Builders of transfer lines and feed axes need an industrial AC servo motor that drives a machine's screw or pinion directly and holds the axis when power is off. It bolts to machines already in service and runs from an existing amplifier, so its mounting, shaft end and connectors are fixed. It works in factory air at 0 to 40 °C, with coolant splash, without forced cooling, and with its shaft level.

The maker is a motor builder. Winding and assembly are done by hand at benches, with no automatic line.

Fixed interfaces:
- Flange 180 mm square; pilot 114.3 h7, 3.2 mm high; four M12 bolts on a 200 mm circle.
- Shaft end 35 x 76 mm, tip 79 mm before the flange face; key 10 x 8 x 60; M12 end thread.
- Receptacles on top: MS3102A24-10P for power and brake, MS3102A20-29P for the encoder.

| Target | Value |
|---|---|
| Yearly volume | 4,000 |
| Rated output | 4.4 kW, 28.4 N m at 1500 rpm |
| Peak torque; top speed | 71.1 N m; 3000 rpm |
| Amplifier | 200 V class, 32.8 A rated, 84 A peak |
| Holding brake | 43 N m, released by 24 V DC ±10 % |
| Encoder | incremental, 8192 lines, index and pole signals, 5 V |
| Shaft load at the tip | 1470 N radial, with 490 N thrust towards the motor |
| Bearing life at those loads, 1500 rpm | at least 20,000 h |
| Length behind flange face | at most 310 mm |
| Height above shaft axis | at most 160 mm |
| Other sides | within the flange's square |
| Mass | at most 33 kg |
| Protection | IP67, except the shaft opening |

# The design

**What the brief loads**

Three cases size the motor: 28.4 N m continuously without a fan, 71.1 N m in bursts, and 1470 N on the very tip of the shaft. The brake must also release on a hot coil at the lowest supply, 24 V less 10 %, or 21.6 V.

The tip load is the hardest on the shaft. At the shoulder of the 35 mm end the moment is 1470 N x 76 mm = 112 N m, which gives 32M/πd³ = 27 MPa before the effect of the 1 mm fillet. Peak torque adds 8 MPa of shear. Notched, the fillet sees about 27 x 2.3 = 62 MPa and the front circlip groove 18 x 4 = 72 MPa, against about 200 MPa for C45 in fatigue. At peak torque the key sees 71.1 / 0.0175 = 4060 N on 55 x 3 mm, or 25 MPa.

**Torque from a 180 mm frame**

An induction rotor would add its own losses inside a closed, fanless body, so I use permanent magnets. The rotor is 94 mm across and the core 102 mm long. Rated torque then asks for 28.4 / (2π x 0.047² x 0.102) = 20 kPa of shear in the air gap, which is reasonable for a naturally cooled motor.

Twelve slots with a coil on each tooth would shorten the end turns, but with eight poles that winding uses only 0.87 of its turns' flux. I take 24 slots and coils that span a full pole, and accept end turns of about 23 mm at each end. The twelve coils lie in two tiers, so they can be wound aside and drawn in by hand.

Each coil has 13 turns of eight 1.0 mm wires, and four coils in series make a phase. At 32.8 A the copper carries 32.8 / 6.28 = 5.2 A/mm². The amplifier needs at least 28.4 / 32.8 = 0.87 N m/A. At 3000 rpm that constant gives 157 V between lines, and 1.1 N m/A would already reach 200 V. The winding must land between those two and leave room for its resistive and inductive drop, so its back-voltage is the first thing to measure; a miss changes the turns.

The stator and rotor sheets are stamped from 0.5 mm electrical steel, 204 of each. The magnets are 3.5 mm thick, in three rows, each turned 5° on from the last to reduce cogging. At 3000 rpm each 26 g magnet pulls outwards with 0.026 x 314² x 0.045 = 115 N. Glue holds it, at only 0.12 MPa, and a 0.5 mm glass wrap backs up the glue. That leaves an air gap of 0.7 mm.

**A body that sheds heat and clears the bolts**

A cast housing 160 mm long would need draft, about 2.8 mm a side at 1°. An extrusion in 6063 has none, and its fins come free along its length: 14 grooves a side, up to 9 mm deep. Its corners are rounded to a radius of 86 mm, which leaves 14 mm from the body to each M12 bolt's centre.

The stator is shrunk into the housing with 0.22 mm of grip. At 150 °C the housing opens by about 0.5 mm, so the stack drops in. With the frame 80 K above the room about 0.07 mm remains, estimated to hold 1100 N m against the 71.1 N m peak; the bore's JS7 takes at most 0.02 mm of it.

The front bracket is sand-cast iron and carries flange, pilot and bearing. The rear bracket is die-cast A380, little more than a third of iron's weight, to help stay within 33 kg. Both centre on machined spigots, and each bracket's bearing seat is in line with its spigot within 0.025 mm. Both bearings sit partly inside the end turns, which saves about 22 mm of length.

**Bearings and where the brake goes**

The front bearing is a 6209, the rear a 6206, with centres 144.5 mm apart. The tip load acts 101.5 mm before the front one, which carries 1470 x (1 + 101.5/144.5) = 2500 N. With a load rating of about 33 kN, life is (33/2.5)³ million turns, or about 25,000 h at 1500 rpm. The 490 N of thrust is under a fifth of the radial load, too little to shorten it.

A brake ahead of the front bearing would be easy to reach, but its 42 mm would raise that load to about 2930 N and cut life to about 16,000 h. The brake therefore goes behind the rear bearing.

The front bearing is located between a retainer and an inner plate, with a shim chosen to leave 0.05 mm of end play. The rear bearing slides in a steel sleeve against a wave washer, so heat can lengthen the shaft freely.

**A brake that fails safe**

Twelve springs of 151 N press an armature on to a friction disc, and the disc on to an end plate. Two faces at a mean radius of 53 mm and a friction of 0.3 give 2 x 0.3 x 1810 x 0.053 = 58 N m. It still holds 43 N m if friction falls to 0.23.

The coil must beat 1810 N across a 0.2 mm gap. I estimate 2500 N hot at 21.6 V. Spacers set the gap, 13 - 7.8 - 5 = 0.2 mm; tolerances on those three thicknesses must still be set. There is no wear adjustment, because the brake only holds.

The disc slides on a square hub, keyed to the shaft. At 58 N m the key carries 58 / 0.0125 = 4640 N on about 10 x 3 mm, or 155 MPa, about half of C45's yield.

**An encoder that ignores the shaft's movement**

A disc fixed to the shaft and read from the cover would be shorter. But end play and bearing clearance let thrust shift the rotor by an estimated 0.35 mm, and the optical gap is only 0.4 mm. The encoder therefore has two bearings of its own and rides on a taper at the shaft's tail. A 0.3 mm steel tether stops it turning and follows the shaft. Slots in the tether trim the pole signals by 5° each way. At 3000 rpm the lines pass at 8192 x 50 = 410 kHz.

**Keeping water out and leads in**

The three large spigots carry 2 mm O-rings in 1.5 mm grooves. Flat NBR gaskets seal the riser, lid, encoder cover and receptacles. The power receptacle's solder cups need depth that the 9 mm housing wall lacks, so it stands on a 28 mm die-cast riser. Bare studs under the riser seat on bare metal: they earth it and hold its gasket at 0.8 mm.

Phase and brake leads pass through a slot lined with a rubber bush. The brake leads end at a terminal block under a lid. The encoder's leads have a loop, so its cover lifts off far enough to unplug.

**Tools for 4,000 a year**

This volume supports dies for the sheets, the extrusion and the aluminium castings. Those castings have drafted walls, and their seats, bores and screw holes are machined. Flat brake plates, lid, shim and tether are laser-cut, and round steel parts are turned. Bearings, magnets, seals, connectors, keys and screws are bought.

**Assembly and service**

The wound stator goes into the warm housing. The rotor, already carrying both bearings and the front bracket, enters from the front. The riser and wired receptacle follow, and the phase leads are spliced at the open rear end before the rear bracket closes it. The brake is built up in place, so the loose disc finds its hub. The encoder is set to the rotor's phase and drawn on to its taper by one M4 screw. For service, a jack screw in the hub's M5 thread frees it.

**Check against the brief**

- Yearly volume: the tools suit 4,000; bench time for winding to be tested.
- Rated and peak torque, 4.4 kW and top speed within the amplifier's voltage and currents: not shown yet; losses and winding temperature in 40 °C air are to be worked out, then tested, with back-voltage first.
- Brake: 58 N m calculated against 43; friction and release at 21.6 V to be tested.
- Encoder: the disc has 8192 lines, index and pole tracks; its 5 V signals are to be tested up to top speed.
- Shaft load: met, 72 MPa at the circlip groove against about 200.
- Bearing life: met, about 25,000 h against 20,000.
- Length behind the face: met, 276 mm of 310.
- Height: met, 142 mm of 160.
- Other sides: not assured, as the rear bracket is also 180 mm across, ±0.5 mm; its 1 mm step over the housing must be halved.
- Mass: estimated at 29 kg, to be weighed.
- IP67: to be tested.
- Flange, shaft end and receptacles: sizes as specified, but the pilot's h7 must still be added to the tolerances.

Three weak spots stay open until the buyer answers. The front shaft opening is unsealed, though the retainer has a seat for an oil seal, to be fitted if coolant reaches it. The brake will lose its gap setting if it is used for stopping; if power can fail at speed, it needs a gap adjustment. An outward pull on the shaft would add to the wave washer's push and shorten front bearing life; any such load must be given and the life recalculated.

design.py (build123d, millimetres) builds the pieces and their assembly, and ends with product, the parts list, where each made piece names the folder of its shop programs. Its other words: bodies: what moves as one, the first standing still; joins: how the copies of a body hold; joints: a tree, each at 0 in the pose drawn; after: joints that move first; stops: copies that meet at the end of a range; springs: their two ends; cables: drawn only; order: each copy with the way it comes from, and how far; show: about six seconds of the product at work; stands: false if it is held, hung or bolted down; mounted: what a wall, door or bench holds; in_place: wound, tied or threaded where it sits; yearly: how many are made in a year; spec: the ratings, loads, sizes and flows of such a product; drives: what moves each axis; tools: tool points with their payload; tolerances: datums, sizes and fits that matter, by piece. Part 1 of 3:

FILE: design.py
"""AC servo motor, 180 mm flange: 4.4 kW, 28.4 N m at 1500 rpm, with holding brake and incremental encoder with pole signals.

Pieces on the axis are built with Z pointing to the rear and Y up; pieces on top of the motor with Z up.
A size that ends in _AT is a distance behind the flange face.
"""
from math import cos, degrees, radians, sin, sqrt, tan

from build123d import *


PITCH = {3: 0.5, 4: 0.7, 5: 0.8, 6: 1.0, 10: 1.5, 12: 1.75}
CLEAR = {3: 3.4, 4: 4.5, 5: 5.5, 6: 6.6, 10: 11.0}
LEAD_IN = 0.5
DRAFT = 1.0
SPIGOT_PLAY = 0.1  # H8/f8
FRONT_SPIGOT_PLAY, REAR_SPIGOT_PLAY = 0.0, 0.02  # transition fits that line up the bearings; the shrunk-in stator widens the front mouth
IN_LINE = 0.025  # zone that holds the axes of those spigots and of the bearing seats
CORD, CORD_GROOVE_W, CORD_GROOVE_DEPTH = 2.0, 2.8, 1.5  # O-rings, squeezed by a quarter
CORD_RAMP, CORD_RAMP_L = 0.75, 2.0  # 20 degree lead-in of their bores
GASKET_T, GASKET_GAP = 1.0, 0.8  # flat gaskets, free and squeezed
RUBBER_GRIP = 0.2  # oversize of rubber that is pushed into a hole
WASHER_M3, BONDED_SEAL_T = 0.5, 1.0

# Front bracket: 180 mm servo flange, pilot 114.3 h7, four M12 bolts on 200
FLANGE, FLANGE_T, FLANGE_CORNER = 180.0, 18.0, 30.0
AXIS_HEIGHT = FLANGE / 2
PILOT_D, PILOT_H = 114.3, 3.2
MOUNT_PCD, MOUNT_D = 200.0, 13.5
RELIEF_ID, RELIEF_OD, RELIEF_DEPTH = 124.0, 156.0, 1.0
RECESS_D, RECESS_DEPTH = 108.0, 6.0
TIE_PCD, TIE_ANGLE, TIE_M = 184.0, 30.0, 10
TIE_HEAD_D, TIE_HEAD_DEPTH = 17.5, 10.5
FRONT_SPIGOT_L, FRONT_SPIGOT_ID, FRONT_GROOVE = 6.5, 151.0, 2.0
FRONT_BOSS_D, FRONT_WEB_T = 108.0, 12.0
SPIGOT_BEVEL_D, SPIGOT_BEVEL_ANGLE = 159.0, 30.0  # keeps the spigot's inner edge clear of the end turns

# Bearings: bore, outside, width
FRONT_BEARING, FRONT_BEARING_AT = (45.0, 85.0, 19.0), 13.0  # 6209
REAR_BEARING, REAR_BEARING_AT = (30.0, 62.0, 16.0), 159.0  # 6206
BEARING_PLAY, BEARING_GRIP = 0.02, 0.012
BEARING_SLEEVE_D, BEARING_SLEEVE_GRIP = 68.0, 0.08  # steel seat in which the rear bearing slides
FRONT_BOSS_AT = FRONT_BEARING_AT + FRONT_BEARING[2]
WAVE_GAP, WAVE_SQUEEZE = 2.5, 0.4
WAVES, WAVE_OD, WAVE_W, WAVE_T = 3, 61.2, 5.8, 0.8

# Retainer, shim and inner plate
RETAINER_D, RETAINER_T = 105.6, 8.0
RETAINER_AT = RECESS_DEPTH - RETAINER_T
RETAINER_PCD, RETAINER_M, RETAINER_HEAD_D, RETAINER_HEAD_DEPTH = 94.0, 5, 9.6, 5.0
DISH_D, DISH_DEPTH = 75.0, 4.0
SEAL_SEAT_D, SEAL_SEAT_Z, LIP_T, LIP_BORE = 62.0, 10.5, 2.0, 46.0  # seat for an optional 45 x 62 oil seal
POCKET_ID, POCKET_OD, POCKET_DEPTH, POCKET_RIB, POCKET_ANGLE = 82.0, 99.0, 5.0, 6.0, 33.0
SHIM_T, SHIM_ID, END_PLAY = 0.3, 78.0, 0.05
RETAINER_L = FRONT_BEARING_AT - END_PLAY - SHIM_T - RETAINER_AT
INNER_PLATE_D, INNER_PLATE_T = 106.0, 5.0

# Housing
HOUSING_L, BODY_D, HOUSING_HALF = 160.0, 172.0, 89.0
REAR_AT = FLANGE_T + HOUSING_L
RIDGE_HALF, LEDGE_HALF = 56.0, 54.0
STRIP_HALF, CHANNEL_W, CHANNEL_DEPTH = 30.0, 5.0, 6.0
FLUTE_R, FLUTE_PITCH, RIDGE_FLUTES, LEDGE_FLUTES, CHANNEL_FLUTES = 0.5, 1.5, 10, 12, 2
CORNER_FLUTES, CORNER_ANGLE, SHALLOW_FLUTE, ROOT_R = 9, 44.1, 0.3, 1.5
FIN_PITCH, FIN_GAP, FIN_GAP_DEPTHS = 7.2, 4.0, (3.0, 3.5, 5.0, 7.0, 9.0, 3.5, 2.5)
REAR_BORE = 160.0
SEAT_RELIEF_W, SEAT_RELIEF_DEPTH = 2.0, 0.4  # lets the sharp edge of the stack reach its shoulder
TIE_THREAD = 26.0
LEAD_SLOT_W, LEAD_SLOT_L, LEAD_SLOT_AT, LEAD_SLOT_R = 26.0, 17.0, 160.5, 5.0
BUSH_WALL, BUSH_LIP, BUSH_L = 1.1, 1.2, 9.0
EARTH_X, EARTH_AT, EARTH_M, LOCK_WASHER_T = -8.0, 133.0, 4, 0.5
LUG_T, LUG_REACH, LUG_BARREL, BRAID_T = 1.0, 13.0, (7.0, 8.0, 3.0), 1.5
EARTH_SPOT_D, STUD_SPOT_D, SPOT_DEPTH = 12.0, 4.0, 0.3  # bare seats for the earth terminal and the riser's studs
LABEL, LABEL_AT = (23.0, 38.0, 0.2), 68.0

# Stator: 24 slots, twelve coils in two tiers
SHEET_T, SHEETS, STACK_AT = 0.5, 204, 43.0
STACK_L = SHEET_T * SHEETS
STATOR_D, STATOR_BORE = 162.0, 95.4
STATOR_GRIP = 0.22  # shrunk in at 150 C; 0.07 is left with the frame 80 K above the room, which holds 1100 N m
SLOTS, TOOTH_W, SLOT_MOUTH, SLOT_CORNER = 24, 6.6, 3.0, 2.0
TIP_R, SLOT_R0, WEDGE_R, SLOT_R1 = 48.7, 49.8, 51.2, 70.0
SLOT_ANGLE = 360 / SLOTS
SEAM_NOTCH_D = 4.0
LINER_T, CUFF = 0.25, 2.0
COIL_SPAN, COIL_SIDE_ANGLE = 3 * SLOT_ANGLE, 13.0  # an end turn has 140 mm2 for its 94 mm2 of wire
END_TURN_IR, END_TURN_FLARE, END_TURN_CORNER, TIER_R, TIER_Z = 56.5, 5.5, 2.5, 69.0, 11.25
OUTER_TIER_R, OUTER_TIER_Z, INNER_TIER_Z = 79.0, 17.7, 23.25
TAPE_T, TIER_GAP = 0.25, 0.6  # each end turn is taped, against the other phases and against earth
# Connections, each as radius and distance behind the stack: a link's ends, its two crowns, and the two lanes of the phase leads
LINK_END, LINK_CROWNS, INNER_LANE, OUTER_LANE = (54.5, 8.0), ((48.5, 8.0), (54.0, 14.0)), (72.0, 22.2), (76.7, 20.7)
FIRST_COIL, PHASE_SHIFT, PHASE_COILS = 270, 30, 4  # 30 degrees are 120 electrical
SPLICE_D, SPLICE_L = 5.4, 12.0

# Rotor: eight poles in three rows, skewed by one slot in all
POLES, MAGNET_ROWS, MAGNET_T, MAGNET_ARC = 8, 3, 3.5, 38.0
MAGNET_L, SKEW = STACK_L / MAGNET_ROWS, SLOT_ANGLE / MAGNET_ROWS
ROTOR_D, ROTOR_BORE, ROTOR_GRIP, ROTOR_RIB_H = 86.0, 50.0, 0.06, 1.0  # on a knurled seat
ROTOR_HOLES, ROTOR_HOLE_D, ROTOR_HOLE_PCD = 9, 5.1, 67.0  # a row that is turned back by one hole is 5 degrees ahead with its ribs
RIVET_D, RIVET_HEAD_D, RIVET_HEAD_H = 5.0, 8.75, 3.0
WRAP_T, BALANCE_T = 0.5, 5.0

# Shaft: end 35 x 76 with a JIS B 1301 key 10 x 8 and an M12 centre thread
SHAFT_D, SHAFT_OUT, SHAFT_END_L, SHAFT_FILLET = 35.0, 79.0, 76.0, 1.0
END_M, END_THREAD, END_CONE_D = 12, 25.0, 13.6
KEY, KEY_GRIP, KEY_LEAD_IN, KEYWAY_DEPTH = (10.0, 8.0, 60.0), 0.02, 1.5, 5.0  # the grip comes off the keyway, N9
OIL_SEAL_LAND = 44.96  # ground, h9, for the optional seal
COLLAR_D, REAR_SHOULDER_D, NECK_D = 56.0, 38.0, 29.0
HUB_BORE, HUB_AT, HUB_L = 25.0, 199.0, 20.0
HUB_KEY, HUB_KEYWAY_DEPTH, HUB_KEYWAY_TOP = (8.0, 7.0, 18.0), 4.0, 15.8  # DIN 6885
SEAL_SHAFT_D, SEAL_SHAFT_AT = 20.0, 222.5
STUB_D, STUB_AT, STUB_L, STUB_TAPER = 9.25, 234.8, 10.0, 0.1
STUB_DRAW, STUB_M, STUB_THREAD = 2.0, 4, 9.0  # room to draw the hub up, and the thread that does it
CENTRE_HOLE_D, SLIP = 5.0, 0.03
FRONT_CLIP, HUB_CLIP = (42.5, 1.75, 4.7), (23.9, 1.2, 3.0)  # DIN 471: groove, thickness, width
CLIP_PLAY = 0.1

# Rear bracket, from its face on the housing
DRUM_L, DRUM_BORE, DRUM_CAST_BORE = 37.0, 162.0, 160.4
PLATE_T, PLATE_STEP = 4.0, 1.0
LUG_W, LUG_ROOT = 19.0, 62.0
LUG_CORE_PCD, LUG_CORE_ANGLE, LUG_CORE_D, LUG_CORE_L = 172.0, 35.7, 5.4, 29.0
RIB_X, RIB_W, RIB_CORE_D, RIB_CORE_Y = 40.0, 16.0, 9.0, 82.0
DRUM_FINS, DRUM_FIN_W = 9, 3.8
PAD_W = 52.0
WINDOW, WINDOW_R, WINDOW_DEPTH, PAD_RECESS, PAD_RECESS_DEPTH = (26.0, 20.0), 5.0, 12.0, (44.0, 19.0), 5.0
REAR_SPIGOT_L, REAR_GROOVE, REAR_WALL, REAR_RIM_ID = 8.0, 2.4, 4.5, 150.0
REAR_BOSS_D, REAR_SHOULDER_BORE, REAR_RIB_T = 78.0, 48.0, 3.5
REAR_NOSE_Z, REAR_SHOULDER_Z = REAR_BEARING_AT - REAR_AT - 1, REAR_BEARING_AT - REAR_AT + REAR_BEARING[2] + WAVE_GAP
BRAKE_SEAT_Z, BRAKE_PILOT_H, BRAKE_PAD_D = 2.0, 2.5, 13.0
COVER_PCD, COVER_M, COVER_BOSS_D, COVER_THREAD = 151.0, 4, 9.0, 14.0
BRAKE_LEAD_X, BRAKE_LEAD_Y, BRAKE_LEAD_HOLE, BRAKE_LEAD_D, SLEEVE_BORE, SLEEVE_OUT = 2.8, 72.0, 4.0, 2.0, 2.2, 1.0

# Holding brake, rated 43 N m: twelve springs press with 1810 N and hold 58 N m; the hot coil pulls 2500 N at 21.6 V
BRAKE_AT = REAR_AT + BRAKE_SEAT_Z
BRAKE_D, BRAKE_BORE, FIELD_T = 140.0, 67.0, 24.0
COIL_ID, COIL_OD, COIL_DEPTH = 88.0, 114.0, 16.5
BRAKE_PCD, BRAKE_M, BRAKE_PLACES, BRAKE_THREAD, FIXING_SEAT = 128.0, 6, 18, 14.0, 3.0
SPACER_ANGLES, FIXING_ANGLES = (0, 120, 240), (60, 180, 300)
SPRING_ANGLES = [a for a in range(0, 360, 360 // BRAKE_PLACES) if a not in SPACER_ANGLES + FIXING_ANGLES]
SPRING_D, SPRING_WIRE, SPRING_COILS, SPRING_FITTED, SPRING_FREE, SPRING_HOLE = 8.5, 1.6, 7, 17.0, 22.2, 9.0
STROKE, ARMATURE_T, ARMATURE_BORE = 0.2, 7.8, 68.0
DISC_D, DISC_T, LINING_ID, DISC_RELIEF = 116.0, 5.0, 96.0, 0.5
END_PLATE_T, END_PLATE_BORE = 4.8, 80.0
SPACER_D, SPACER_L = 10.0, STROKE + ARMATURE_T + DISC_T
GUIDE_NOTCH, HEAD_NOTCH = 10.5, 12.0
HUB_SQUARE, HUB_D, HUB_COLLAR, HUB_PLAY, HUB_LEAD_IN = 44.0, 56.0, 10.0, 0.3, 1.0
FIELD_FLAT, TERMINAL, TERMINAL_Z, TERMINAL_SEAT, TERMINAL_THREAD = 69.0, (17.0, 10.0, 8.0), 13.0, 4.0, 7.5  # all its screws lie under the window
TERMINAL_X = 5.5
COIL_LEAD_Z, COIL_LEAD_HOLE = 20.5, 4.0
ARMATURE_AT = BRAKE_AT + FIELD_T + STROKE
END_PLATE_AT = BRAKE_AT + FIELD_T + SPACER_L

# Brake cover, from its face on the rear bracket
COVER_AT = REAR_AT + DRUM_L
COVER_L, COVER_SPIGOT_L, COVER_GROOVE, COVER_WALL = 15.0, 7.0, 2.0, 3.5
COVER_RIM_D, COVER_RIM_T, COVER_D, COVER_ID = 167.0, 5.5, 162.0, 153.0
PRY_Z, PRY_W, PRY_DEPTH, PRY_R = -0.5, 3.0, 4.0, 20.0  # two notches under the rim take a screwdriver
SEAL, SEAL_BOSS_D, SEAL_SHOULDER_BORE, SEAL_SHOULDER_T = (20.0, 30.0, 5.0), 36.0, 23.0, 1.5
TAPPED_BOSS_D, TAPPED_BOSS_L = 8.5, 7.5
CAP_PILOT_D, CAP_PILOT_H = 89.6, 3.0

# Encoder: 8192 lines, index and three pole tracks. It rides on the shaft in its own bearings, so that thrust and heat don't change its gap;
# a thin tether keeps it from turning. Its sizes in z count from FRAME_AT, those of its hub from STUB_AT.
ENCODER_AT = COVER_AT + COVER_L
TETHER_PAD_H, TETHER_T, TETHER_W, TETHER_LOBE, TETHER_SWING = 3.5, 0.3, 2.5, 8.0, 5.0
FRAME_AT = ENCODER_AT + TETHER_PAD_H + TETHER_T
FRAME_PCD, FRAME_FOOT_H, FRAME_BACK, FRAME_BOSS_D, FRAME_LIP_BORE = 66.0, 2.0, 5.0, 33.0, 23.5
ENCODER_BEARING, ENCODER_BEARING_GRIP = (17.0, 26.0, 5.0), 0.005  # 6803 on a k5 seat
FRAME_BOSS_H = FRAME_FOOT_H + 2 * ENCODER_BEARING[2]
HUB_SHOULDER_Z = FRAME_AT + FRAME_BOSS_H - STUB_AT
HUB_SHOULDER_D, HUB_SHOULDER_H, ENCODER_HUB_FLANGE, ENCODER_HUB_L, JACK_M = 19.5, 0.5, 26.0, 15.0, 5
CODE_D, CODE_BORE, CODE_T, CODE_SEAT, CODE_PLAY = 56.0, 16.0, 1.1, 13.5, 0.2  # the disc is centred by its track while the glue sets
TRACK_R, CODE_GAP, SENSOR = 24.0, 0.4, (7.0, 6.0, 2.0)  # the 18.4 um lines image themselves 0.4 behind the disc at 850 nm
LAMP_D, LAMP_HOLE, LAMP_RIM, LAMP_LEGS, LAMP_HOLDER_D, LAMP_HOLDER_H = 5.8, 5.1, 1.0, 2.5, 9.0, 8.0
BOARD_AT = STUB_AT + CODE_SEAT + CODE_T + CODE_GAP + SENSOR[2]
POST_D, POST_H, POST_THREAD = 6.6, BOARD_AT - FRAME_AT, 7.5
BOARD_PIN, BOARD_PIN_GRIP, BOARD_PIN_IN, BOARD_PIN_ANGLE, PIN_POST_D = (2.5, 6.0), 0.02, 3.5, 65.0, 5.5  # ISO 2338
BOARD_D, BOARD_T, BOARD_BORE, BOARD_HOLE, BOARD_PIN_HOLE, BOARD_NOTCH = 76.0, 1.6, 9.0, 3.2, 2.6, 13.0
SIGNAL_WAYS, SIGNAL_HEADER_Y, LAMP_HEADER_XY, HEADER_PITCH, HEADER_H, PLUG_H = 15, 23.0, (12.0, -28.0), 2.0, 6.0, 2.0
LOOP_R, LOOP_Y = 3.5, 15.0

# Encoder cover
CAP_AT = ENCODER_AT + GASKET_GAP
CAP_D, CAP_L, CAP_WALL, CAP_DRAFT, CAP_FOOT_W, CAP_FOOT_T = 96.0, 45.5, 3.0, 1.5, 2.5, 4.5
CAP_PCD, CAP_M, CAP_EAR_D = 108.0, 4, 11.0
TOWER_W, TOWER_TOP, TOWER_ROOF, TOWER_CORNER, CAP_EDGE = 42.0, 63.0, 6.0, 3.5, 2.0

# Receptacles to MIL-DTL-5015: flange, hole pitch, barrel, its length, rear sleeve, pin, depth of its tip
POWER_AT, POWER_SHELL = 142.0, (44.5, 34.9, 38.1, 20.6, 35.0, 3.6, 2.5)  # MS3102A24-10P
SIGNAL_AT, SIGNAL_SHELL = 255.0, (38.1, 29.4, 31.8, 19.1, 28.5, 1.6, 7.0)  # MS3102A20-29P
SHELL_FLANGE_T, SHELL_WALL, SHELL_SLEEVE_L, SHELL_THREAD, SLEEVE_PLAY = 3.2, 2.2, 7.0, 25.4 / 18, 1.0
POWER_LEAD_D, CUP_SLEEVE_T, CUP_SLEEVE_OUT = 4.0, 0.4, 1.0
CUP_L, POWER_PIN_R, SIGNAL_PIN_R = 11.0, 9.0, (5.0, 10.0)

# Riser and lid
RISER_BASE, RISER_TOP, RISER_H, RISER_WALL, RISER_CORNER = 49.0, 46.0, 28.0, 3.6, 2.5
FOOT_W, FOOT_T, FOOT_TAIL = 50.4, 2.6, 35.5
STUD_D, STUD_PITCH = 3.0, FOOT_W - 2 * RISER_CORNER
RISER_LAND = 3.0  # width of the gasket under the foot: so narrow, it lets the four screws seat the studs
RISER_COLUMN_D, RISER_CORE_D, RISER_THREAD = 9.6, 5.8, 7.5
LID, LID_T, LID_HOLES, LID_THREAD = (50.0, 36.0), 2.0, (38.0, 26.0), 6.5
LID_AT = REAR_AT + DRUM_L / 2
TOP_SEAT = HOUSING_HALF + GASKET_GAP
POWER_SEAT, SIGNAL_SEAT = TOP_SEAT + RISER_H + GASKET_GAP, TOWER_TOP + GASKET_GAP

UP = (Align.CENTER, Align.CENTER, Align.MIN)


def polar(radius, angle):
    return radius * cos(radians(angle)), radius * sin(radians(angle))


def circle_of(pcd, count, start=0.0):
    return [polar(pcd / 2, start + 360 * k / count) for k in range(count)]


def corners(width, length):
    return [(sx * width / 2, sy * length / 2) for sx, sy in ((1, 1), (-1, 1), (-1, -1), (1, -1))]


def lean(height, angle=DRAFT):
    return height * tan(radians(angle))


TIES = circle_of(TIE_PCD, 4, TIE_ANGLE)
LUG_CORES = circle_of(LUG_CORE_PCD, 4, LUG_CORE_ANGLE)
MOUNTS = circle_of(MOUNT_PCD, 4, 45)
RETAINER_SCREWS = circle_of(RETAINER_PCD, 4, 45)
COVER_SCREWS = circle_of(COVER_PCD, 4, 45)
CAP_SCREWS = circle_of(CAP_PCD, 4, 45)
FRAME_SCREWS, FRAME_FEET, POSTS = circle_of(FRAME_PCD, 2), circle_of(FRAME_PCD, 2, 90), circle_of(FRAME_PCD, 4, 45)
BOARD_PINS, READ_HEAD = circle_of(FRAME_PCD, 2, BOARD_PIN_ANGLE), (0, -TRACK_R)
RIVETS = circle_of(ROTOR_HOLE_PCD, 3)
STUDS = corners(STUD_PITCH, STUD_PITCH)
SPACERS, FIXINGS, SPRINGS = ([polar(BRAKE_PCD / 2, a) for a in angles] for angles in (SPACER_ANGLES, FIXING_ANGLES, SPRING_ANGLES))
BRAKE_LEADS = [(side * BRAKE_LEAD_X, BRAKE_LEAD_Y) for side in (1, -1)]
POWER_SCREWS, SIGNAL_SCREWS = (corners(shell[1], shell[1]) for shell in (POWER_SHELL, SIGNAL_SHELL))
LID_SCREWS = corners(*LID_HOLES)
POWER_PINS = [*circle_of(2 * POWER_PIN_R, 6, 30), (0, 0)]
SIGNAL_PINS = [*circle_of(2 * SIGNAL_PIN_R[1], 11, 90), *circle_of(2 * SIGNAL_PIN_R[0], 5, 90), (0, 0)]


# ---------------------------------------------------------------- features

def turned(points, mode=Mode.ADD):
    """Revolves an outline of (radius, z) points about the piece's axis."""
    with BuildSketch(Plane.XZ) as section:
        Polygon(*points, align=None)
    revolve(section.sketch, Axis.Z, mode=mode)


def ring(bore, outside, z0, z1, edge=0.0, mode=Mode.ADD):
    """A ring, with its four edges chamfered by edge."""
    with BuildSketch(Plane.XZ) as section:
        with Locations(((bore + outside) / 4, (z0 + z1) / 2)):
            Rectangle((outside - bore) / 2, z1 - z0)
        if edge:
            chamfer(section.vertices(), edge)
    revolve(section.sketch, Axis.Z, mode=mode)


def holes(places, d, z0, z1, plane=Plane.XY):
    with Locations(*[plane.location * Pos(x, y, min(z0, z1)) for x, y in places]):
        Cylinder(d / 2, abs(z1 - z0), align=UP, mode=Mode.SUBTRACT)


def tapped(places, m, z0, z1, run_out=0.0, plane=Plane.XY):
    """Threads from z0 to z1; a blind one is drilled run_out deeper."""
    holes(places, m, z0, z1, plane)
    if run_out:
        holes(places, tap_drill(m), z1, z1 + (run_out if z1 > z0 else -run_out), plane)


def tap_drill(m):
    return round(m - PITCH[m] + 0.001, 1) if m != 12 else 10.2


def cones(places, d, z0, z1, angle, mode=Mode.ADD):
    """Drafted bosses or cored holes, d across at z0."""
    radii = [d / 2, d / 2 - lean(abs(z1 - z0), angle)]
    with Locations(*[(x, y, min(z0, z1)) for x, y in places]):
        Cone(*(radii if z1 > z0 else radii[::-1]), abs(z1 - z0), align=UP, mode=mode)


def cord_groove(d, z):
    ring(d - 2 * CORD_GROOVE_DEPTH, d + 1, z, z + CORD_GROOVE_W, mode=Mode.SUBTRACT)


def sector(r0, r1, angle):
    """A ring's sector, centred on X."""
    with BuildSketch() as shape:
        Circle(r1)
        Circle(r0, mode=Mode.SUBTRACT)
        Polygon((0, 0), polar(2 * r1, -angle / 2), polar(2 * r1, angle / 2), align=None, mode=Mode.INTERSECT)
    return shape.sketch


TOP = Plane(origin=(0, 0, 0), x_dir=(-1, 0, 0), z_dir=(0, 1, 0))  # looks down on a piece of the axis; its Y runs to the rear


# ---------------------------------------------------------------- frame

def front_room(top):
    """The cast hollow for the coil ends, open at top"""
    boss, rim = FRONT_BOSS_D / 2, FRONT_SPIGOT_ID / 2
    flare = lean(top - FLANGE_T - FRONT_SPIGOT_L, 4)
    return [(boss + 0.5 - flare, top), (boss + 1, FLANGE_T), (boss + 7, FRONT_WEB_T), (rim - 3, FRONT_WEB_T), (rim - 0.7, FRONT_WEB_T + 2.5), (rim + flare, top)]


def face_relief(face):
    """The cast ring in the mounting face, open at face."""
    inner, outer, slope = RELIEF_ID / 2, RELIEF_OD / 2, 0.2
    return [(inner + slope * face, face), (outer - slope * face, face), (outer - slope * RELIEF_DEPTH, RELIEF_DEPTH), (inner + slope * RELIEF_DEPTH, RELIEF_DEPTH)]


def spigot_bevel():
    """(radius, z) from the spigot's end face in to the cast hollow."""
    outer, inner, end = SPIGOT_BEVEL_D / 2, FRONT_SPIGOT_ID / 2 - 1.5, FLANGE_T + FRONT_SPIGOT_L
    return [(outer, end), (inner, end - lean(outer - inner, SPIGOT_BEVEL_ANGLE))]


def make_front_bracket():
    spigot, spigot_end = (STATOR_D - FRONT_SPIGOT_PLAY) / 2, FLANGE_T + FRONT_SPIGOT_L
    pilot, recess, bore, boss = PILOT_D / 2, RECESS_D / 2, (FRONT_BEARING[1] + BEARING_PLAY) / 2, FRONT_BOSS_D / 2
    with BuildPart() as bracket:
        with BuildSketch():
            RectangleRounded(FLANGE, FLANGE, FLANGE_CORNER)
        extrude(amount=FLANGE_T, taper=DRAFT)
        chamfer(bracket.edges().group_by(Axis.Z)[0], LEAD_IN)
        # pilot, spigot and bearing boss
        turned([(0, -PILOT_H), (pilot - LEAD_IN, -PILOT_H), (pilot, LEAD_IN - PILOT_H), (pilot, FLANGE_T), (spigot, FLANGE_T),
                (spigot, spigot_end - 1), (spigot - LEAD_IN, spigot_end), (boss + 0.5, spigot_end), (boss, FRONT_BOSS_AT), (0, FRONT_BOSS_AT)])
        turned(front_room(spigot_end), Mode.SUBTRACT)
        turned([*spigot_bevel(), (spigot_bevel()[-1][0], spigot_end)], Mode.SUBTRACT)
        turned(face_relief(0), Mode.SUBTRACT)
        # retainer recess and bearing bore
        turned([(0, -PILOT_H), (recess + LEAD_IN, -PILOT_H), (recess, LEAD_IN - PILOT_H), (recess, RECESS_DEPTH), (bore + LEAD_IN, RECESS_DEPTH),
                (bore, RECESS_DEPTH + LEAD_IN), (bore, FRONT_BOSS_AT - LEAD_IN), (bore + LEAD_IN, FRONT_BOSS_AT), (0, FRONT_BOSS_AT)], Mode.SUBTRACT)
        cord_groove(STATOR_D, FLANGE_T + FRONT_GROOVE)
        holes(MOUNTS, MOUNT_D, 0, FLANGE_T)
        holes(TIES, CLEAR[TIE_M], 0, FLANGE_T)
        holes(TIES, TIE_HEAD_D, 0, TIE_HEAD_DEPTH)
        holes(RETAINER_SCREWS, CLEAR[RETAINER_M], RECESS_DEPTH, FRONT_BOSS_AT)
    return bracket.part


def retainer_pockets():
    with BuildSketch() as pocket:
        add(sector(POCKET_ID / 2, POCKET_OD / 2, 2 * POCKET_ANGLE))
        Rectangle(2 * RETAINER_D, POCKET_RIB, mode=Mode.SUBTRACT)
        fillet(pocket.vertices(), 1.5)
    return [face.rotate(Axis.Z, 90 * k) for k in range(4) for face in pocket.faces()]


def retainer_body():
    rim, spigot, seat, lip_back = RETAINER_D / 2, (FRONT_BEARING[1] - SPIGOT_PLAY) / 2, SEAL_SEAT_D / 2, SEAL_SEAT_Z + LIP_T
    with BuildPart() as retainer:
        turned([(DISH_D / 2, 0), (rim - 0.3, 0), (rim, 0.3), (rim, RETAINER_T - LEAD_IN), (rim - LEAD_IN, RETAINER_T), (spigot, RETAINER_T),
                (spigot, RETAINER_L - LEAD_IN), (spigot - LEAD_IN, RETAINER_L), (spigot - 3.5, RETAINER_L), (spigot - 4, RETAINER_T),
                (seat + 4, RETAINER_T), (seat + 3.5, lip_back), (LIP_BORE / 2, lip_back), (LIP_BORE / 2, SEAL_SEAT_Z), (seat, SEAL_SEAT_Z),
                (seat, DISH_DEPTH + LEAD_IN), (seat + LEAD_IN, DISH_DEPTH), (DISH_D / 2 - 0.5, DISH_DEPTH)])
        for pocket in retainer_pockets():
            extrude(pocket, POCKET_DEPTH, dir=(0, 0, 1), taper=4, mode=Mode.SUBTRACT)
        cones(RETAINER_SCREWS, RETAINER_HEAD_D, 0, RETAINER_HEAD_DEPTH, 4, Mode.SUBTRACT)
    return retainer.part


def make_retainer():
    with BuildPart() as retainer:
        add(retainer_body())
        holes(RETAINER_SCREWS, CLEAR[RETAINER_M], 0, RETAINER_T)
    return retainer.part


def make_shim():
    with BuildPart() as shim:
        ring(SHIM_ID, FRONT_BEARING[1] - 0.4, 0, SHIM_T)
    return shim.part


def make_inner_plate():
    with BuildPart() as plate:
        ring(SHIM_ID, INNER_PLATE_D, 0, INNER_PLATE_T)
        tapped(RETAINER_SCREWS, RETAINER_M, 0, INNER_PLATE_T)
    return plate.part


def housing_section(bore):
    """The extrusion: a round body, a fluted ridge block above and below, a finned block on each side."""
    sides = [(sx, sy) for sx in (1, -1) for sy in (1, -1)]
    with BuildSketch() as section:
        Circle(BODY_D / 2)
        RectangleRounded(2 * RIDGE_HALF, 2 * HOUSING_HALF, 1)
        RectangleRounded(2 * HOUSING_HALF, 2 * LEDGE_HALF, 1)
        fillet([v for v in section.vertices() if v.center().length < BODY_D / 2 + 0.01], ROOT_R)
        with Locations(*[(sx * (STRIP_HALF + CHANNEL_W / 2), sy * HOUSING_HALF) for sx, sy in sides]):
            SlotOverall(2 * CHANNEL_DEPTH, CHANNEL_W, rotation=90, mode=Mode.SUBTRACT)
        for k, depth in enumerate(FIN_GAP_DEPTHS):
            with Locations(*[(sx * HOUSING_HALF, sy * (k + 0.5) * FIN_PITCH) for sx, sy in sides]):
                SlotOverall(2 * depth, FIN_GAP, mode=Mode.SUBTRACT)
        ridge = [(sx * (STRIP_HALF + CHANNEL_W + k * FLUTE_PITCH), sy * HOUSING_HALF) for sx, sy in sides for k in range(1, RIDGE_FLUTES + 1)]
        ledge = [(sx * (HOUSING_HALF - 0.5 - k * FLUTE_PITCH), sy * LEDGE_HALF) for sx, sy in sides for k in range(1, LEDGE_FLUTES + 1)]
        # shallower flutes on the ridges' flanks, the channels' inner walls and the round corners
        lift = FLUTE_R - SHALLOW_FLUTE
        flank = [(sx * (RIDGE_HALF + lift), sy * (HOUSING_HALF - 0.5 - k * FLUTE_PITCH)) for sx, sy in sides for k in range(1, LEDGE_FLUTES + 1)]
        channel = [(sx * (STRIP_HALF + lift), sy * (HOUSING_HALF + 0.3 - k * FLUTE_PITCH)) for sx, sy in sides for k in range(1, CHANNEL_FLUTES + 1)]
        arc = [polar(BODY_D / 2 + lift, CORNER_ANGLE + degrees((k - (CORNER_FLUTES - 1) / 2) * FLUTE_PITCH / (BODY_D / 2))) for k in range(CORNER_FLUTES)]
        with Locations(*ridge, *ledge, *flank, *channel, *[(sx * x, sy * y) for sx, sy in sides for x, y in arc]):
            Circle(FLUTE_R, mode=Mode.SUBTRACT)
        # screw ports; the four idle ones keep the section even
        with Locations(*TIES, *circle_of(TIE_PCD, 4, -TIE_ANGLE)):
            Circle(tap_drill(TIE_M) / 2, mode=Mode.SUBTRACT)
        Circle(bore / 2, mode=Mode.SUBTRACT)
    return section.sketch


def make_housing():
    seat, shoulder, rear = STATOR_D / 2, STACK_AT + STACK_L - FLANGE_T, REAR_BORE / 2
    with BuildPart() as housing:
        extrude(housing_section(REAR_BORE), HOUSING_L)
        # stator seat with its shoulder and relief groove, and lead-ins for the O-rings
        turned([(0, 0), (seat + CORD_RAMP, 0), (seat, CORD_RAMP_L), (seat, shoulder), (0, shoulder)], Mode.SUBTRACT)
        holes([(0, 0)], STATOR_D + 2 * SEAT_RELIEF_DEPTH, shoulder - SEAT_RELIEF_W, shoulder)
        turned([(0, HOUSING_L - CORD_RAMP_L), (rear, HOUSING_L - CORD_RAMP_L), (rear + CORD_RAMP, HOUSING_L), (0, HOUSING_L)], Mode.SUBTRACT)
        tapped(TIES, TIE_M, 0, TIE_THREAD)
        tapped(TIES, TIE_M, HOUSING_L, HOUSING_L - TIE_THREAD)
        # under the riser: lead slot with a step for the bush's lips, bare seats, earth thread and four fixing threads
        for length, depth in ((LEAD_SLOT_L, HOUSING_HALF / 4), (LEAD_SLOT_L + 2 * BUSH_LIP, BUSH_WALL)):
            with BuildSketch(TOP.offset(HOUSING_HALF)):
                with Locations((0, LEAD_SLOT_AT - FLANGE_T)):
                    RectangleRounded(LEAD_SLOT_W, length, LEAD_SLOT_R)
            extrude(amount=-depth, mode=Mode.SUBTRACT)
        earth = [(EARTH_X, EARTH_AT - FLANGE_T)]
        holes(earth, EARTH_SPOT_D, HOUSING_HALF, HOUSING_HALF - SPOT_DEPTH, TOP)
        holes([(x, POWER_AT - FLANGE_T + y) for x, y in STUDS], STUD_SPOT_D, HOUSING_HALF, HOUSING_HALF - SPOT_DEPTH, TOP)
        tapped(earth, EARTH_M, HOUSING_HALF, rear, plane=TOP)
        tapped([(x, POWER_AT - FLANGE_T + y) for x, y in POWER_SCREWS], 3, HOUSING_HALF, HOUSING_HALF - RISER_THREAD, 0.8, TOP)
    return housing.part


def drum_outside():
    """The rear bracket behind its face: drum, face plate, screw lugs, ribs, fins and the pad for the lid."""
    half = HOUSING_HALF + PLATE_STEP
    with BuildPart() as drum:
        cones([(0, 0)], BODY_D, 0, DRUM_L, DRAFT)
        for size in ((2 * (RIDGE_HALF + PLATE_STEP), 2 * half), (2 * half, 2 * (LEDGE_HALF + PLATE_STEP) + 1)):
            with BuildSketch():
                RectangleRounded(*size, 2)
            extrude(amount=PLATE_T, taper=3)
        with BuildSketch() as blocks:
            with PolarLocations(0, 4):
                with Locations(((LUG_ROOT + half - 0.3) / 2, TIES[0][1] - 0.3)):
                    RectangleRounded(half - 0.3 - LUG_ROOT, LUG_W, 2)
            with PolarLocations(0, 2):
                with Locations((RIB_X, (LUG_ROOT + half - 0.3) / 2)):
                    RectangleRounded(RIB_W, half - 0.3 - LUG_ROOT, 2)
            with GridLocations(2 * half - 11, FIN_PITCH, 2, DRUM_FINS):
                RectangleRounded(10.4, DRUM_FIN_W, 1.2)
            with Locations((0, HOUSING_HALF - 4)):
                RectangleRounded(PAD_W, 12, 1)
        for block in blocks.faces():
            extrude(block, DRUM_L, dir=(0, 0, 1), taper=DRAFT)
    return drum.part


def drum_inside():
    """What stands in the drum's hollow: brake pads with their ribs, and the bosses for the cover"""
    floor = REAR_WALL - REAR_SPIGOT_L
    with BuildPart() as inside:
        cones(FIXINGS, BRAKE_PAD_D, floor, BRAKE_SEAT_Z, 3)
        with BuildSketch(Plane.XY.offset(floor)) as ribs:
            with PolarLocations((REAR_BOSS_D + REAR_RIM_ID) / 4, 6):
                Rectangle((REAR_RIM_ID - REAR_BOSS_D) / 2 + 4, REAR_RIB_T)
        for rib in ribs.sketch.faces():
            extrude(rib, BRAKE_SEAT_Z - 1 - floor, dir=(0, 0, 1), taper=3)
        for k in range(4):
            with BuildSketch(Plane.XY.offset(BRAKE_SEAT_Z)) as boss:
                with PolarLocations(COVER_PCD / 2 + 1.5, 1, 45 + 90 * k):
                    SlotCenterToCenter(3, COVER_BOSS_D)
            extrude(boss.sketch, DRUM_L - COVER_SPIGOT_L - BRAKE_SEAT_Z, dir=(0, 0, 1), taper=DRAFT)
        cones(COVER_SCREWS, COVER_BOSS_D + 0.2, floor, BRAKE_SEAT_Z, DRAFT)
    return inside.part


def window_core(rise):
    """The die's slide, up to rise above the pad: the window over the brake's terminals, and a recess that thins the pad"""
    with BuildPart() as core:
        for size, radius, depth in ((WINDOW, WINDOW_R, WINDOW_DEPTH), (PAD_RECESS, 3, PAD_RECESS_DEPTH)):
            with BuildSketch(TOP.offset(HOUSING_HALF)) as outline:
                with Locations((0, LID_AT - REAR_AT)):
                    RectangleRounded(*size, radius)
            extrude(outline.sketch, -depth, taper=4)
            extrude(outline.sketch, rise, taper=-4)
    return core.part


def rear_bracket_body():
    spigot, floor, rim, cast = (REAR_BORE - REAR_SPIGOT_PLAY) / 2, REAR_WALL - REAR_SPIGOT_L, REAR_RIM_ID / 2, DRUM_CAST_BORE / 2
    boss, pilot, nose, pilot_end = REAR_BOSS_D / 2, (BRAKE_BORE - SPIGOT_PLAY) / 2, REAR_NOSE_Z, BRAKE_SEAT_Z + BRAKE_PILOT_H
    with BuildPart() as bracket:
        add(drum_outside())
        # spigot and bearing boss
        turned([(0, nose), (boss - 0.8, nose), (boss - 0.4, -REAR_SPIGOT_L - 2), (boss + 1.6, -REAR_SPIGOT_L), (spigot - LEAD_IN, -REAR_SPIGOT_L),
                (spigot, 1 - REAR_SPIGOT_L), (spigot, 0), (0, 0)])
        # room for the brake
        turned([(0, DRUM_L), (cast, DRUM_L), (cast - 0.6, PLATE_T + 1), (rim + 0.3, BRAKE_SEAT_Z + 0.5), (rim, floor + 1), (rim - 1, floor),
                (boss + 1.3, floor), (boss + 0.3, floor + 1), (boss, BRAKE_SEAT_Z), (pilot, BRAKE_SEAT_Z), (pilot, pilot_end - LEAD_IN),
                (pilot - LEAD_IN, pilot_end), (0, pilot_end)], Mode.SUBTRACT)
        add(drum_inside())
        cones([(RIB_X, RIB_CORE_Y), (-RIB_X, -RIB_CORE_Y)], RIB_CORE_D, 0, DRUM_L - 5, 1.7, Mode.SUBTRACT)
        cones(LUG_CORES, LUG_CORE_D, 0, LUG_CORE_L, 1.8, Mode.SUBTRACT)
        add(window_core(5), mode=Mode.SUBTRACT)
    return bracket.part


def make_rear_bracket():
    bore, nose, shoulder, pilot_end = BEARING_SLEEVE_D / 2, REAR_NOSE_Z, REAR_SHOULDER_Z, BRAKE_SEAT_Z + BRAKE_PILOT_H
    cover_seat, mouth = DRUM_L - COVER_SPIGOT_L, DRUM_BORE / 2
    with BuildPart() as bracket:
        add(rear_bracket_body())
        # bore for the bearing's sleeve, cover bore and O-ring groove
        turned([(0, nose), (bore + LEAD_IN, nose), (bore, nose + LEAD_IN), (bore, shoulder), (REAR_SHOULDER_BORE / 2, shoulder),
                (REAR_SHOULDER_BORE / 2, pilot_end), (0, pilot_end)], Mode.SUBTRACT)
        turned([(0, cover_seat), (mouth, cover_seat), (mouth, DRUM_L - CORD_RAMP_L), (mouth + CORD_RAMP, DRUM_L), (0, DRUM_L)], Mode.SUBTRACT)
        cord_groove(REAR_BORE, -REAR_GROOVE - CORD_GROOVE_W)
        holes(TIES, CLEAR[TIE_M], 0, DRUM_L)
        holes(BRAKE_LEADS, BRAKE_LEAD_HOLE, -REAR_SPIGOT_L, BRAKE_SEAT_Z)
        tapped(FIXINGS, BRAKE_M, BRAKE_SEAT_Z, -REAR_SPIGOT_L)
        tapped(COVER_SCREWS, COVER_M, cover_seat, cover_seat - COVER_THREAD, 2)
        # seat and threads for the lid
        with BuildSketch(TOP.offset(HOUSING_HALF)):
            Rectangle(PAD_W + 2, 3 * DRUM_L)
        extrude(amount=5, mode=Mode.SUBTRACT)
        tapped([(x, LID_AT - REAR_AT + y) for x, y in LID_SCREWS], 3, HOUSING_HALF, HOUSING_HALF - LID_THREAD, 1, TOP)
    return bracket.part


def make_bearing_sleeve():
    """Its bore is honed to this size once it is pressed in"""
    with BuildPart() as sleeve:
        ring(REAR_BEARING[1] + BEARING_PLAY, BEARING_SLEEVE_D + BEARING_SLEEVE_GRIP, 0, REAR_SHOULDER_Z - REAR_NOSE_Z, LEAD_IN)
    return sleeve.part


def brake_cover_body():
    spigot, inside, rim, wall = (DRUM_BORE - SPIGOT_PLAY) / 2, COVER_ID / 2, COVER_RIM_D / 2, COVER_L - COVER_WALL
    boss, seat, floor, ridge = SEAL_BOSS_D / 2, SEAL[1] / 2, COVER_L - SEAL[2], CAP_PILOT_D / 2
    with BuildPart() as cover:
        turned([(inside + 0.5, -COVER_SPIGOT_L), (spigot - LEAD_IN, -COVER_SPIGOT_L), (spigot, 1 - COVER_SPIGOT_L), (spigot, 0), (rim, 0), (rim, COVER_RIM_T),
                (COVER_D / 2, COVER_RIM_T), (COVER_D / 2 - 0.3, COVER_L - 0.7), (COVER_D / 2 - 1, COVER_L),
                (ridge, COVER_L), (ridge, COVER_L + CAP_PILOT_H - LEAD_IN), (ridge - LEAD_IN, COVER_L + CAP_PILOT_H), (ridge - 2.7, COVER_L + CAP_PILOT_H), (ridge - 3, COVER_L),
                (seat + LEAD_IN, COVER_L), (seat, COVER_L - LEAD_IN), (seat, floor), (SEAL_SHOULDER_BORE / 2, floor), (SEAL_SHOULDER_BORE / 2, floor - SEAL_SHOULDER_T),
                (boss, floor - SEAL_SHOULDER_T), (boss + 1, wall), (inside - 1.5, wall), (inside, wall - 1.5)])
        cones(COVER_SCREWS, COVER_BOSS_D + 0.6, wall, -COVER_SPIGOT_L, 1.5)
        cones(CAP_SCREWS, TAPPED_BOSS_D, wall, COVER_L - TAPPED_BOSS_L, 4)
        cones(FRAME_SCREWS, TAPPED_BOSS_D, COVER_L, COVER_L + TETHER_PAD_H, 4)
    return cover.part


def make_brake_cover():
    with BuildPart() as cover:
        add(brake_cover_body())
        cord_groove(DRUM_BORE, -COVER_GROOVE - CORD_GROOVE_W)
        holes(COVER_SCREWS, CLEAR[COVER_M], -COVER_SPIGOT_L, COVER_L)
        tapped(CAP_SCREWS, CAP_M, COVER_L, COVER_L - TAPPED_BOSS_L)
        tapped(FRAME_SCREWS, 3, COVER_L + TETHER_PAD_H, COVER_L - COVER_WALL)
        holes(circle_of(COVER_RIM_D + 2 * (PRY_R - PRY_DEPTH), 2), 2 * PRY_R, PRY_Z, PRY_Z + PRY_W)
    return cover.part


def keyhole(grow, top):
    """The encoder cover's outline, grown all round, with the tower up to top."""
    with BuildSketch() as outline:
        Circle(CAP_D / 2 + grow)
        with Locations((0, top / 2)):
            RectangleRounded(TOWER_W + 2 * grow, top, TOWER_CORNER)
    return outline.sketch


def cap_foot():
    with BuildSketch() as foot:
        add(keyhole(CAP_FOOT_W, TOWER_TOP))
        with PolarLocations(CAP_PCD / 2 - 3, 4, 45):
            SlotCenterToCenter(6, CAP_EAR_D)
    return foot.sketch


def cap_body(grow, top, length, edge=0.0):
    """Drum and tower, drafted, and rounded at the far end."""
    with BuildPart() as body:
        cones([(0, 0)], CAP_D + 2 * grow, 0, length, CAP_DRAFT)
        with BuildSketch():
            with Locations((0, top / 2)):
                RectangleRounded(TOWER_W + 2 * grow, top, TOWER_CORNER)
        extrude(amount=length, taper=CAP_DRAFT)
        if edge:
            fillet(body.edges().group_by(Axis.Z)[-1], edge)
    return body.part


def encoder_cover_casting():
    """The cover as it leaves the die, with stock on the tower's roof."""
    with BuildPart() as casting:
        add(cap_body(0, TOWER_TOP + 1.8, CAP_L, CAP_EDGE))
        add(cap_body(CAP_FOOT_W, TOWER_TOP + 2, CAP_FOOT_T))
        with BuildSketch() as ears:
            with PolarLocations(CAP_PCD / 2 - 3, 4, 45):
                SlotCenterToCenter(6, CAP_EAR_D)
        for ear in ears.faces():
            extrude(ear, CAP_FOOT_T, dir=(0, 0, 1), taper=3)
        add(cap_body(-CAP_WALL, TOWER_TOP + 1.2 - TOWER_ROOF, CAP_L - CAP_WALL, 1), mode=Mode.SUBTRACT)
    return casting.part


def make_encoder_cover():
    station = SIGNAL_AT - CAP_AT
    with BuildPart() as cover:
        add(encoder_cover_casting())
        split(bisect_by=TOP.offset(TOWER_TOP), keep=Keep.BOTTOM)
        holes(CAP_SCREWS, CLEAR[CAP_M], 0, CAP_FOOT_T)
        holes([(0, station)], SIGNAL_SHELL[4] + SLEEVE_PLAY, TOWER_TOP, TOWER_TOP - TOWER_ROOF - 1, TOP)
        tapped([(x, station + y) for x, y in SIGNAL_SCREWS], 3, TOWER_TOP, TOWER_TOP - TOWER_ROOF - 1, plane=TOP)
    return cover.part


def make_cover_gasket():
    with BuildPart() as gasket:
        with BuildSketch():
            add(cap_foot())
            add(keyhole(-CAP_WALL, TOWER_TOP + 1.2 - TOWER_ROOF), mode=Mode.SUBTRACT)
            with Locations(*CAP_SCREWS):
                Circle(CLEAR[CAP_M] / 2, mode=Mode.SUBTRACT)
        extrude(amount=GASKET_T)
    return gasket.part


def riser_foot():
    with BuildSketch() as foot:
        with Locations((0, (FOOT_TAIL - FOOT_W / 2) / 2)):
            RectangleRounded(FOOT_W, FOOT_TAIL + FOOT_W / 2, RISER_CORNER)
    return foot.sketch


def riser_casting():
    roof, slope = RISER_H - RISER_WALL, (RISER_BASE - RISER_TOP) / 2 / RISER_H
    room = RISER_BASE - 2 * RISER_WALL
    with BuildPart() as riser:
        for z, size in ((0, RISER_BASE), (RISER_H, RISER_TOP)):
            with BuildSketch(Plane.XY.offset(z)):
                RectangleRounded(size, size, RISER_CORNER)
        loft()
        extrude(riser_foot(), FOOT_T, taper=3)
        # four bare studs stand on the housing's bare seats: they earth the riser and limit the gasket's squeeze
        cones(STUDS, STUD_D, 0, -GASKET_GAP - SPOT_DEPTH, 5)
        # hollow, with a cored column for each screw
        for z, size in ((0, room), (roof, room - 2 * slope * roof)):
            with BuildSketch(Plane.XY.offset(z)):
                RectangleRounded(size, size, RISER_CORNER)
        loft(mode=Mode.SUBTRACT)
        for x, y in POWER_SCREWS:
            with BuildSketch(Plane.XY.offset(roof)) as column:
                with Locations((x, y)):
                    Rectangle(RISER_COLUMN_D, RISER_COLUMN_D)
                fillet(column.vertices().sort_by_distance((0, 0, 0))[0], 4)
            extrude(column.sketch, roof, dir=(0, 0, -1), taper=1.5)
        cones(POWER_SCREWS, RISER_CORE_D, 0, roof, 1.9, Mode.SUBTRACT)
        cones([(0, 0)], POWER_SHELL[4] + SLEEVE_PLAY, RISER_H, roof, 4, Mode.SUBTRACT)
    return riser.part


def make_riser():
    with BuildPart() as riser:
        add(riser_casting())
        holes(POWER_SCREWS, CLEAR[3], 0, RISER_H)
    return riser.part

def make_riser_gasket():
    """An even land all round the foot, and a bridge that keeps the leads off the edge of the rear wall"""
    notches, notch_d = corners(STUD_PITCH + 2, STUD_PITCH + 2), 2 * STUD_D + 0.4
    with BuildPart() as gasket:
        with BuildSketch(mode=Mode.PRIVATE) as windows:
            with Locations((0, (FOOT_TAIL - FOOT_W / 2) / 2)):
                Rectangle(FOOT_W - 2 * RISER_LAND, FOOT_TAIL + FOOT_W / 2 - 2 * RISER_LAND)
            with Locations((0, (RISER_BASE - RISER_WALL) / 2)):
                Rectangle(FOOT_W, RISER_WALL, mode=Mode.SUBTRACT)
            with Locations(*POWER_SCREWS):
                Circle(5, mode=Mode.SUBTRACT)
            with Locations(*notches):
                Circle(notch_d / 2 + RISER_LAND, mode=Mode.SUBTRACT)
            fillet(windows.vertices(), 1)
        extrude(riser_foot(), GASKET_T)
        extrude(windows.sketch, GASKET_T, mode=Mode.SUBTRACT)
        holes(POWER_SCREWS, CLEAR[3], 0, GASKET_T)
        holes(notches, notch_d, 0, GASKET_T)
    return gasket.part


def make_lead_bush():
    """Lines the housing's slot, so that the leads touch no metal edge"""
    with BuildPart() as bush:
        for grow, lip, depth, mode in ((RUBBER_GRIP, BUSH_LIP - RUBBER_GRIP, BUSH_WALL, Mode.ADD), (RUBBER_GRIP, 0, BUSH_L, Mode.ADD), (-BUSH_WALL, 0, BUSH_L, Mode.SUBTRACT)):
            with BuildSketch():
                RectangleRounded(LEAD_SLOT_W + 2 * grow, LEAD_SLOT_L + 2 * (grow + lip), LEAD_SLOT_R + grow)
            extrude(amount=-depth, taper=DRAFT, mode=mode)
    return bush.part


def make_lid():
    with BuildPart() as lid:
        with BuildSketch():
            RectangleRounded(*LID, RISER_CORNER)
        extrude(amount=LID_T)
        holes(LID_SCREWS, CLEAR[3], 0, LID_T)
    return lid.part


def make_lid_gasket():
    with BuildPart() as gasket:
        with BuildSketch():
            RectangleRounded(*LID, RISER_CORNER)
            RectangleRounded(*WINDOW, WINDOW_R, mode=Mode.SUBTRACT)
        extrude(amount=GASKET_T)
        holes(LID_SCREWS, CLEAR[3], 0, GASKET_T)
    return gasket.part


def make_label():
    with BuildPart() as label:
        with BuildSketch():
            RectangleRounded(*LABEL[:2], 1)
        extrude(amount=LABEL[2])
    return label.part


# ---------------------------------------------------------------- stator

def slot_half(r):
    """Half the width of a slot between parallel teeth."""
    return r * tan(radians(SLOT_ANGLE / 2)) - TOOTH_W / 2 / cos(radians(SLOT_ANGLE / 2))


def slot_room(r0, inset):
    """A slot from r0 to its bottom, less inset at flanks and bottom."""
    r1 = SLOT_R1 - inset
    with BuildSketch() as room:
        Polygon((r0, inset - slot_half(r0)), (r1, inset - slot_half(r1)), (r1, slot_half(r1) - inset), (r0, slot_half(r0) - inset), align=None)
        fillet(room.vertices().group_by(Axis.X)[-1], SLOT_CORNER - inset)
    return room.sketch


def slot():
    side = [(STATOR_BORE / 2 - 1, SLOT_MOUTH / 2), (TIP_R, SLOT_MOUTH / 2), (SLOT_R0, slot_half(SLOT_R0))]
    with BuildSketch() as shape:
        add(slot_room(SLOT_R0, 0))
        Polygon(*[(x, -y) for x, y in side], *side[::-1], align=None)
    return shape.sketch


def make_stator_sheet():
    one = slot()
    with BuildPart() as sheet:
        with BuildSketch():
            Circle((STATOR_D + STATOR_GRIP) / 2)
            Circle(STATOR_BORE / 2, mode=Mode.SUBTRACT)
            with PolarLocations(0, SLOTS, SLOT_ANGLE / 2):
                add(one, mode=Mode.SUBTRACT)
            # notches for the seams that hold the stack
            with PolarLocations(STATOR_D / 2, 4, 45):
                Circle(SEAM_NOTCH_D / 2, mode=Mode.SUBTRACT)
        extrude(amount=SHEET_T)
    return sheet.part


def make_slot_liner():
    with BuildPart() as liner:
        with BuildSketch():
            add(slot_room(WEDGE_R, 0))
            add(slot_room(SLOT_R0, LINER_T), mode=Mode.SUBTRACT)
        extrude(amount=STACK_L / 2 + CUFF, both=True)
    return liner.part


def make_slot_wedge():
    with BuildPart() as wedge:
        with BuildSketch():
            Polygon(*[(r, side * slot_half(r)) for r, side in ((SLOT_R0, -1), (WEDGE_R, -1), (WEDGE_R, 1), (SLOT_R0, 1))], align=None)
        extrude(amount=STACK_L / 2 + CUFF, both=True)
    return wedge.part


HEAD_Z = CUFF + TAPE_T
FLARE = [(END_TURN_IR, END_TURN_FLARE), (WEDGE_R + 0.2, HEAD_Z)]
TIER_FLANK = [(SLOT_R1, HEAD_Z + 0.75), (TIER_R, END_TURN_FLARE)]
# (radius, distance from the stack) round an end turn, and round the window that lets the other tier pass
OUTER_HEAD = ([(END_TURN_IR, TIER_Z), *FLARE, (OUTER_TIER_R - 1, HEAD_Z), (OUTER_TIER_R, HEAD_Z + 1), (OUTER_TIER_R, OUTER_TIER_Z),
               (TIER_R + TIER_GAP, OUTER_TIER_Z), (TIER_R + TIER_GAP, TIER_Z)],
              [(TIP_R, 0), (SLOT_R1 + TIER_GAP, 0), *[(r + TIER_GAP, z) for r, z in TIER_FLANK], (TIER_R + TIER_GAP, INNER_TIER_Z), (TIP_R, INNER_TIER_Z)])
INNER_HEAD = ([(END_TURN_IR, INNER_TIER_Z), *FLARE, (SLOT_R1, HEAD_Z), *TIER_FLANK, (TIER_R, INNER_TIER_Z)],
              [(TIP_R, 0), (OUTER_TIER_R, 0), (OUTER_TIER_R, TIER_Z + TIER_GAP), (TIP_R, TIER_Z + TIER_GAP)])


def end_turn(outline, window, grow=0.0):
    """One head of a coil, on a stack that ends at z = 0; grown all round by grow."""
    side = COIL_SIDE_ANGLE + degrees(2 * grow / TIER_R)
    with BuildPart() as head:
        for points, sign, mode in ((outline, 1, Mode.ADD), (window, -1, Mode.SUBTRACT)):
            angle = COIL_SPAN + sign * side
            with BuildSketch(Plane.XZ.rotated((0, 0, -angle / 2))) as section:
                Polygon(*points, align=None)
                if mode == Mode.ADD:
                    fillet([v for v in section.vertices() if v.Y > TIER_Z + 1], END_TURN_CORNER)
                if grow:
                    offset(amount=sign * grow, kind=Kind.INTERSECTION)
            revolve(section.sketch, Axis.Z, angle, mode=mode)
    return head.part


def bundles():
    """A coil's two sides, in slots three apart."""
    one = slot_room(WEDGE_R, LINER_T)
    with BuildSketch() as sides:
        with PolarLocations(0, 2, -COIL_SPAN / 2, 2 * COIL_SPAN):
            add(one)
    return sides.sketch


def make_coil(head):
    turn = end_turn(*head)
    with BuildPart() as coil:
        with Locations((0, 0, STACK_L / 2)):
            add(turn)
        mirror(about=Plane.XY)
        extrude(bundles(), STACK_L / 2 + HEAD_Z, both=True)
    return coil.part


def make_head_tape(head):
    """From one slot liner's cuff round the end turn to the other's."""
    with BuildPart() as tape:
        add(end_turn(*head, TAPE_T))
        add(end_turn(*head), mode=Mode.SUBTRACT)
        extrude(bundles(), HEAD_Z, mode=Mode.SUBTRACT)
    return tape.part


# ---------------------------------------------------------------- rotor

# diameter, and where each step ends
SHAFT_STEPS = [(SHAFT_D, SHAFT_END_L - SHAFT_OUT), (OIL_SEAL_LAND, FRONT_BEARING_AT - 1), (FRONT_BEARING[0] + BEARING_GRIP, FRONT_BOSS_AT),
               (COLLAR_D, STACK_AT - BALANCE_T), (ROTOR_BORE + ROTOR_GRIP, STACK_AT + STACK_L + BALANCE_T + 1), (REAR_SHOULDER_D, REAR_BEARING_AT),
               (REAR_BEARING[0] + BEARING_GRIP, REAR_BEARING_AT + REAR_BEARING[2] + 1), (NECK_D, HUB_AT), (HUB_BORE - SLIP, SEAL_SHAFT_AT),
               (SEAL_SHAFT_D, STUB_AT - STUB_DRAW)]
CLIP_GROOVES = [(FRONT_CLIP[0], FRONT_BEARING_AT - FRONT_CLIP[1] - CLIP_PLAY, FRONT_BEARING_AT),
                (HUB_CLIP[0], HUB_AT + HUB_L, HUB_AT + HUB_L + HUB_CLIP[1] + CLIP_PLAY)]
BELOW = Plane(origin=(0, 0, 0), x_dir=(0, 0, 1), z_dir=(0, -1, 0))  # looks up at the shaft; its X runs to the rear


def stub_radius(z):
    """The radius of the encoder's taper, z behind the hub's mouth."""
    return (STUB_D - STUB_TAPER * z) / 2


def shaft_outline():
    """(radius, z) from tip to tail, with a lead-in on each step that a piece is pushed on to."""
    points, start = [], -SHAFT_OUT
    for d, end in SHAFT_STEPS:
        edge = 1.0 if d == SHAFT_D else LEAD_IN
        if d == FRONT_BEARING[0] + BEARING_GRIP or d == COLLAR_D:
            points += [(d / 2, start), (d / 2, end)]
        elif end <= FRONT_BOSS_AT:
            points += [(d / 2 - edge, start), (d / 2, start + edge), (d / 2, end)]
        else:
            points += [(d / 2, start), (d / 2, end - edge), (d / 2 - edge, end)]
        start = end
    return [*points, (stub_radius(-STUB_DRAW), start), (stub_radius(STUB_L - 0.3), STUB_AT + STUB_L - 0.3), (stub_radius(STUB_L) - 0.3, STUB_AT + STUB_L)]


def make_shaft():
    tail, shoulder = STUB_AT + STUB_L, SHAFT_STEPS[0][1]
    with BuildPart() as shaft:
        with BuildSketch(Plane.XZ) as section:
            Polygon((0, -SHAFT_OUT), *shaft_outline(), (0, tail), align=None)
            fillet([v for v in section.vertices() if (v.X, v.Y) == (SHAFT_D / 2, shoulder)], SHAFT_FILLET)
        revolve(axis=Axis.Z)
        for d, z0, z1 in CLIP_GROOVES:
            ring(d, COLLAR_D, z0, z1, mode=Mode.SUBTRACT)
        # a thread at each end, with a 60 degree centre in its mouth
        for m, cone, end, way, depth, run_out in ((END_M, END_CONE_D, -SHAFT_OUT, 1, END_THREAD, 5), (STUB_M, CENTRE_HOLE_D, tail, -1, STUB_THREAD, 2)):
            tapped([(0, 0)], m, end, end + way * depth, run_out)
            cones([(0, 0)], cone, end, end + way * (cone - m) / 2 * sqrt(3), 30, Mode.SUBTRACT)
        # keyways
        with BuildSketch(BELOW.offset(SHAFT_D / 2 - KEYWAY_DEPTH)):
            with Locations((-SHAFT_OUT, 0)):
                SlotOverall(2 * KEY[2], KEY[0] - KEY_GRIP)
        with BuildSketch(BELOW.offset(HUB_BORE / 2 - HUB_KEYWAY_DEPTH)):
            with Locations((HUB_AT + HUB_L / 2, 0)):
                SlotOverall(HUB_KEY[2], HUB_KEY[0])
        extrude(amount=KEY[1], mode=Mode.SUBTRACT)
    return shaft.part
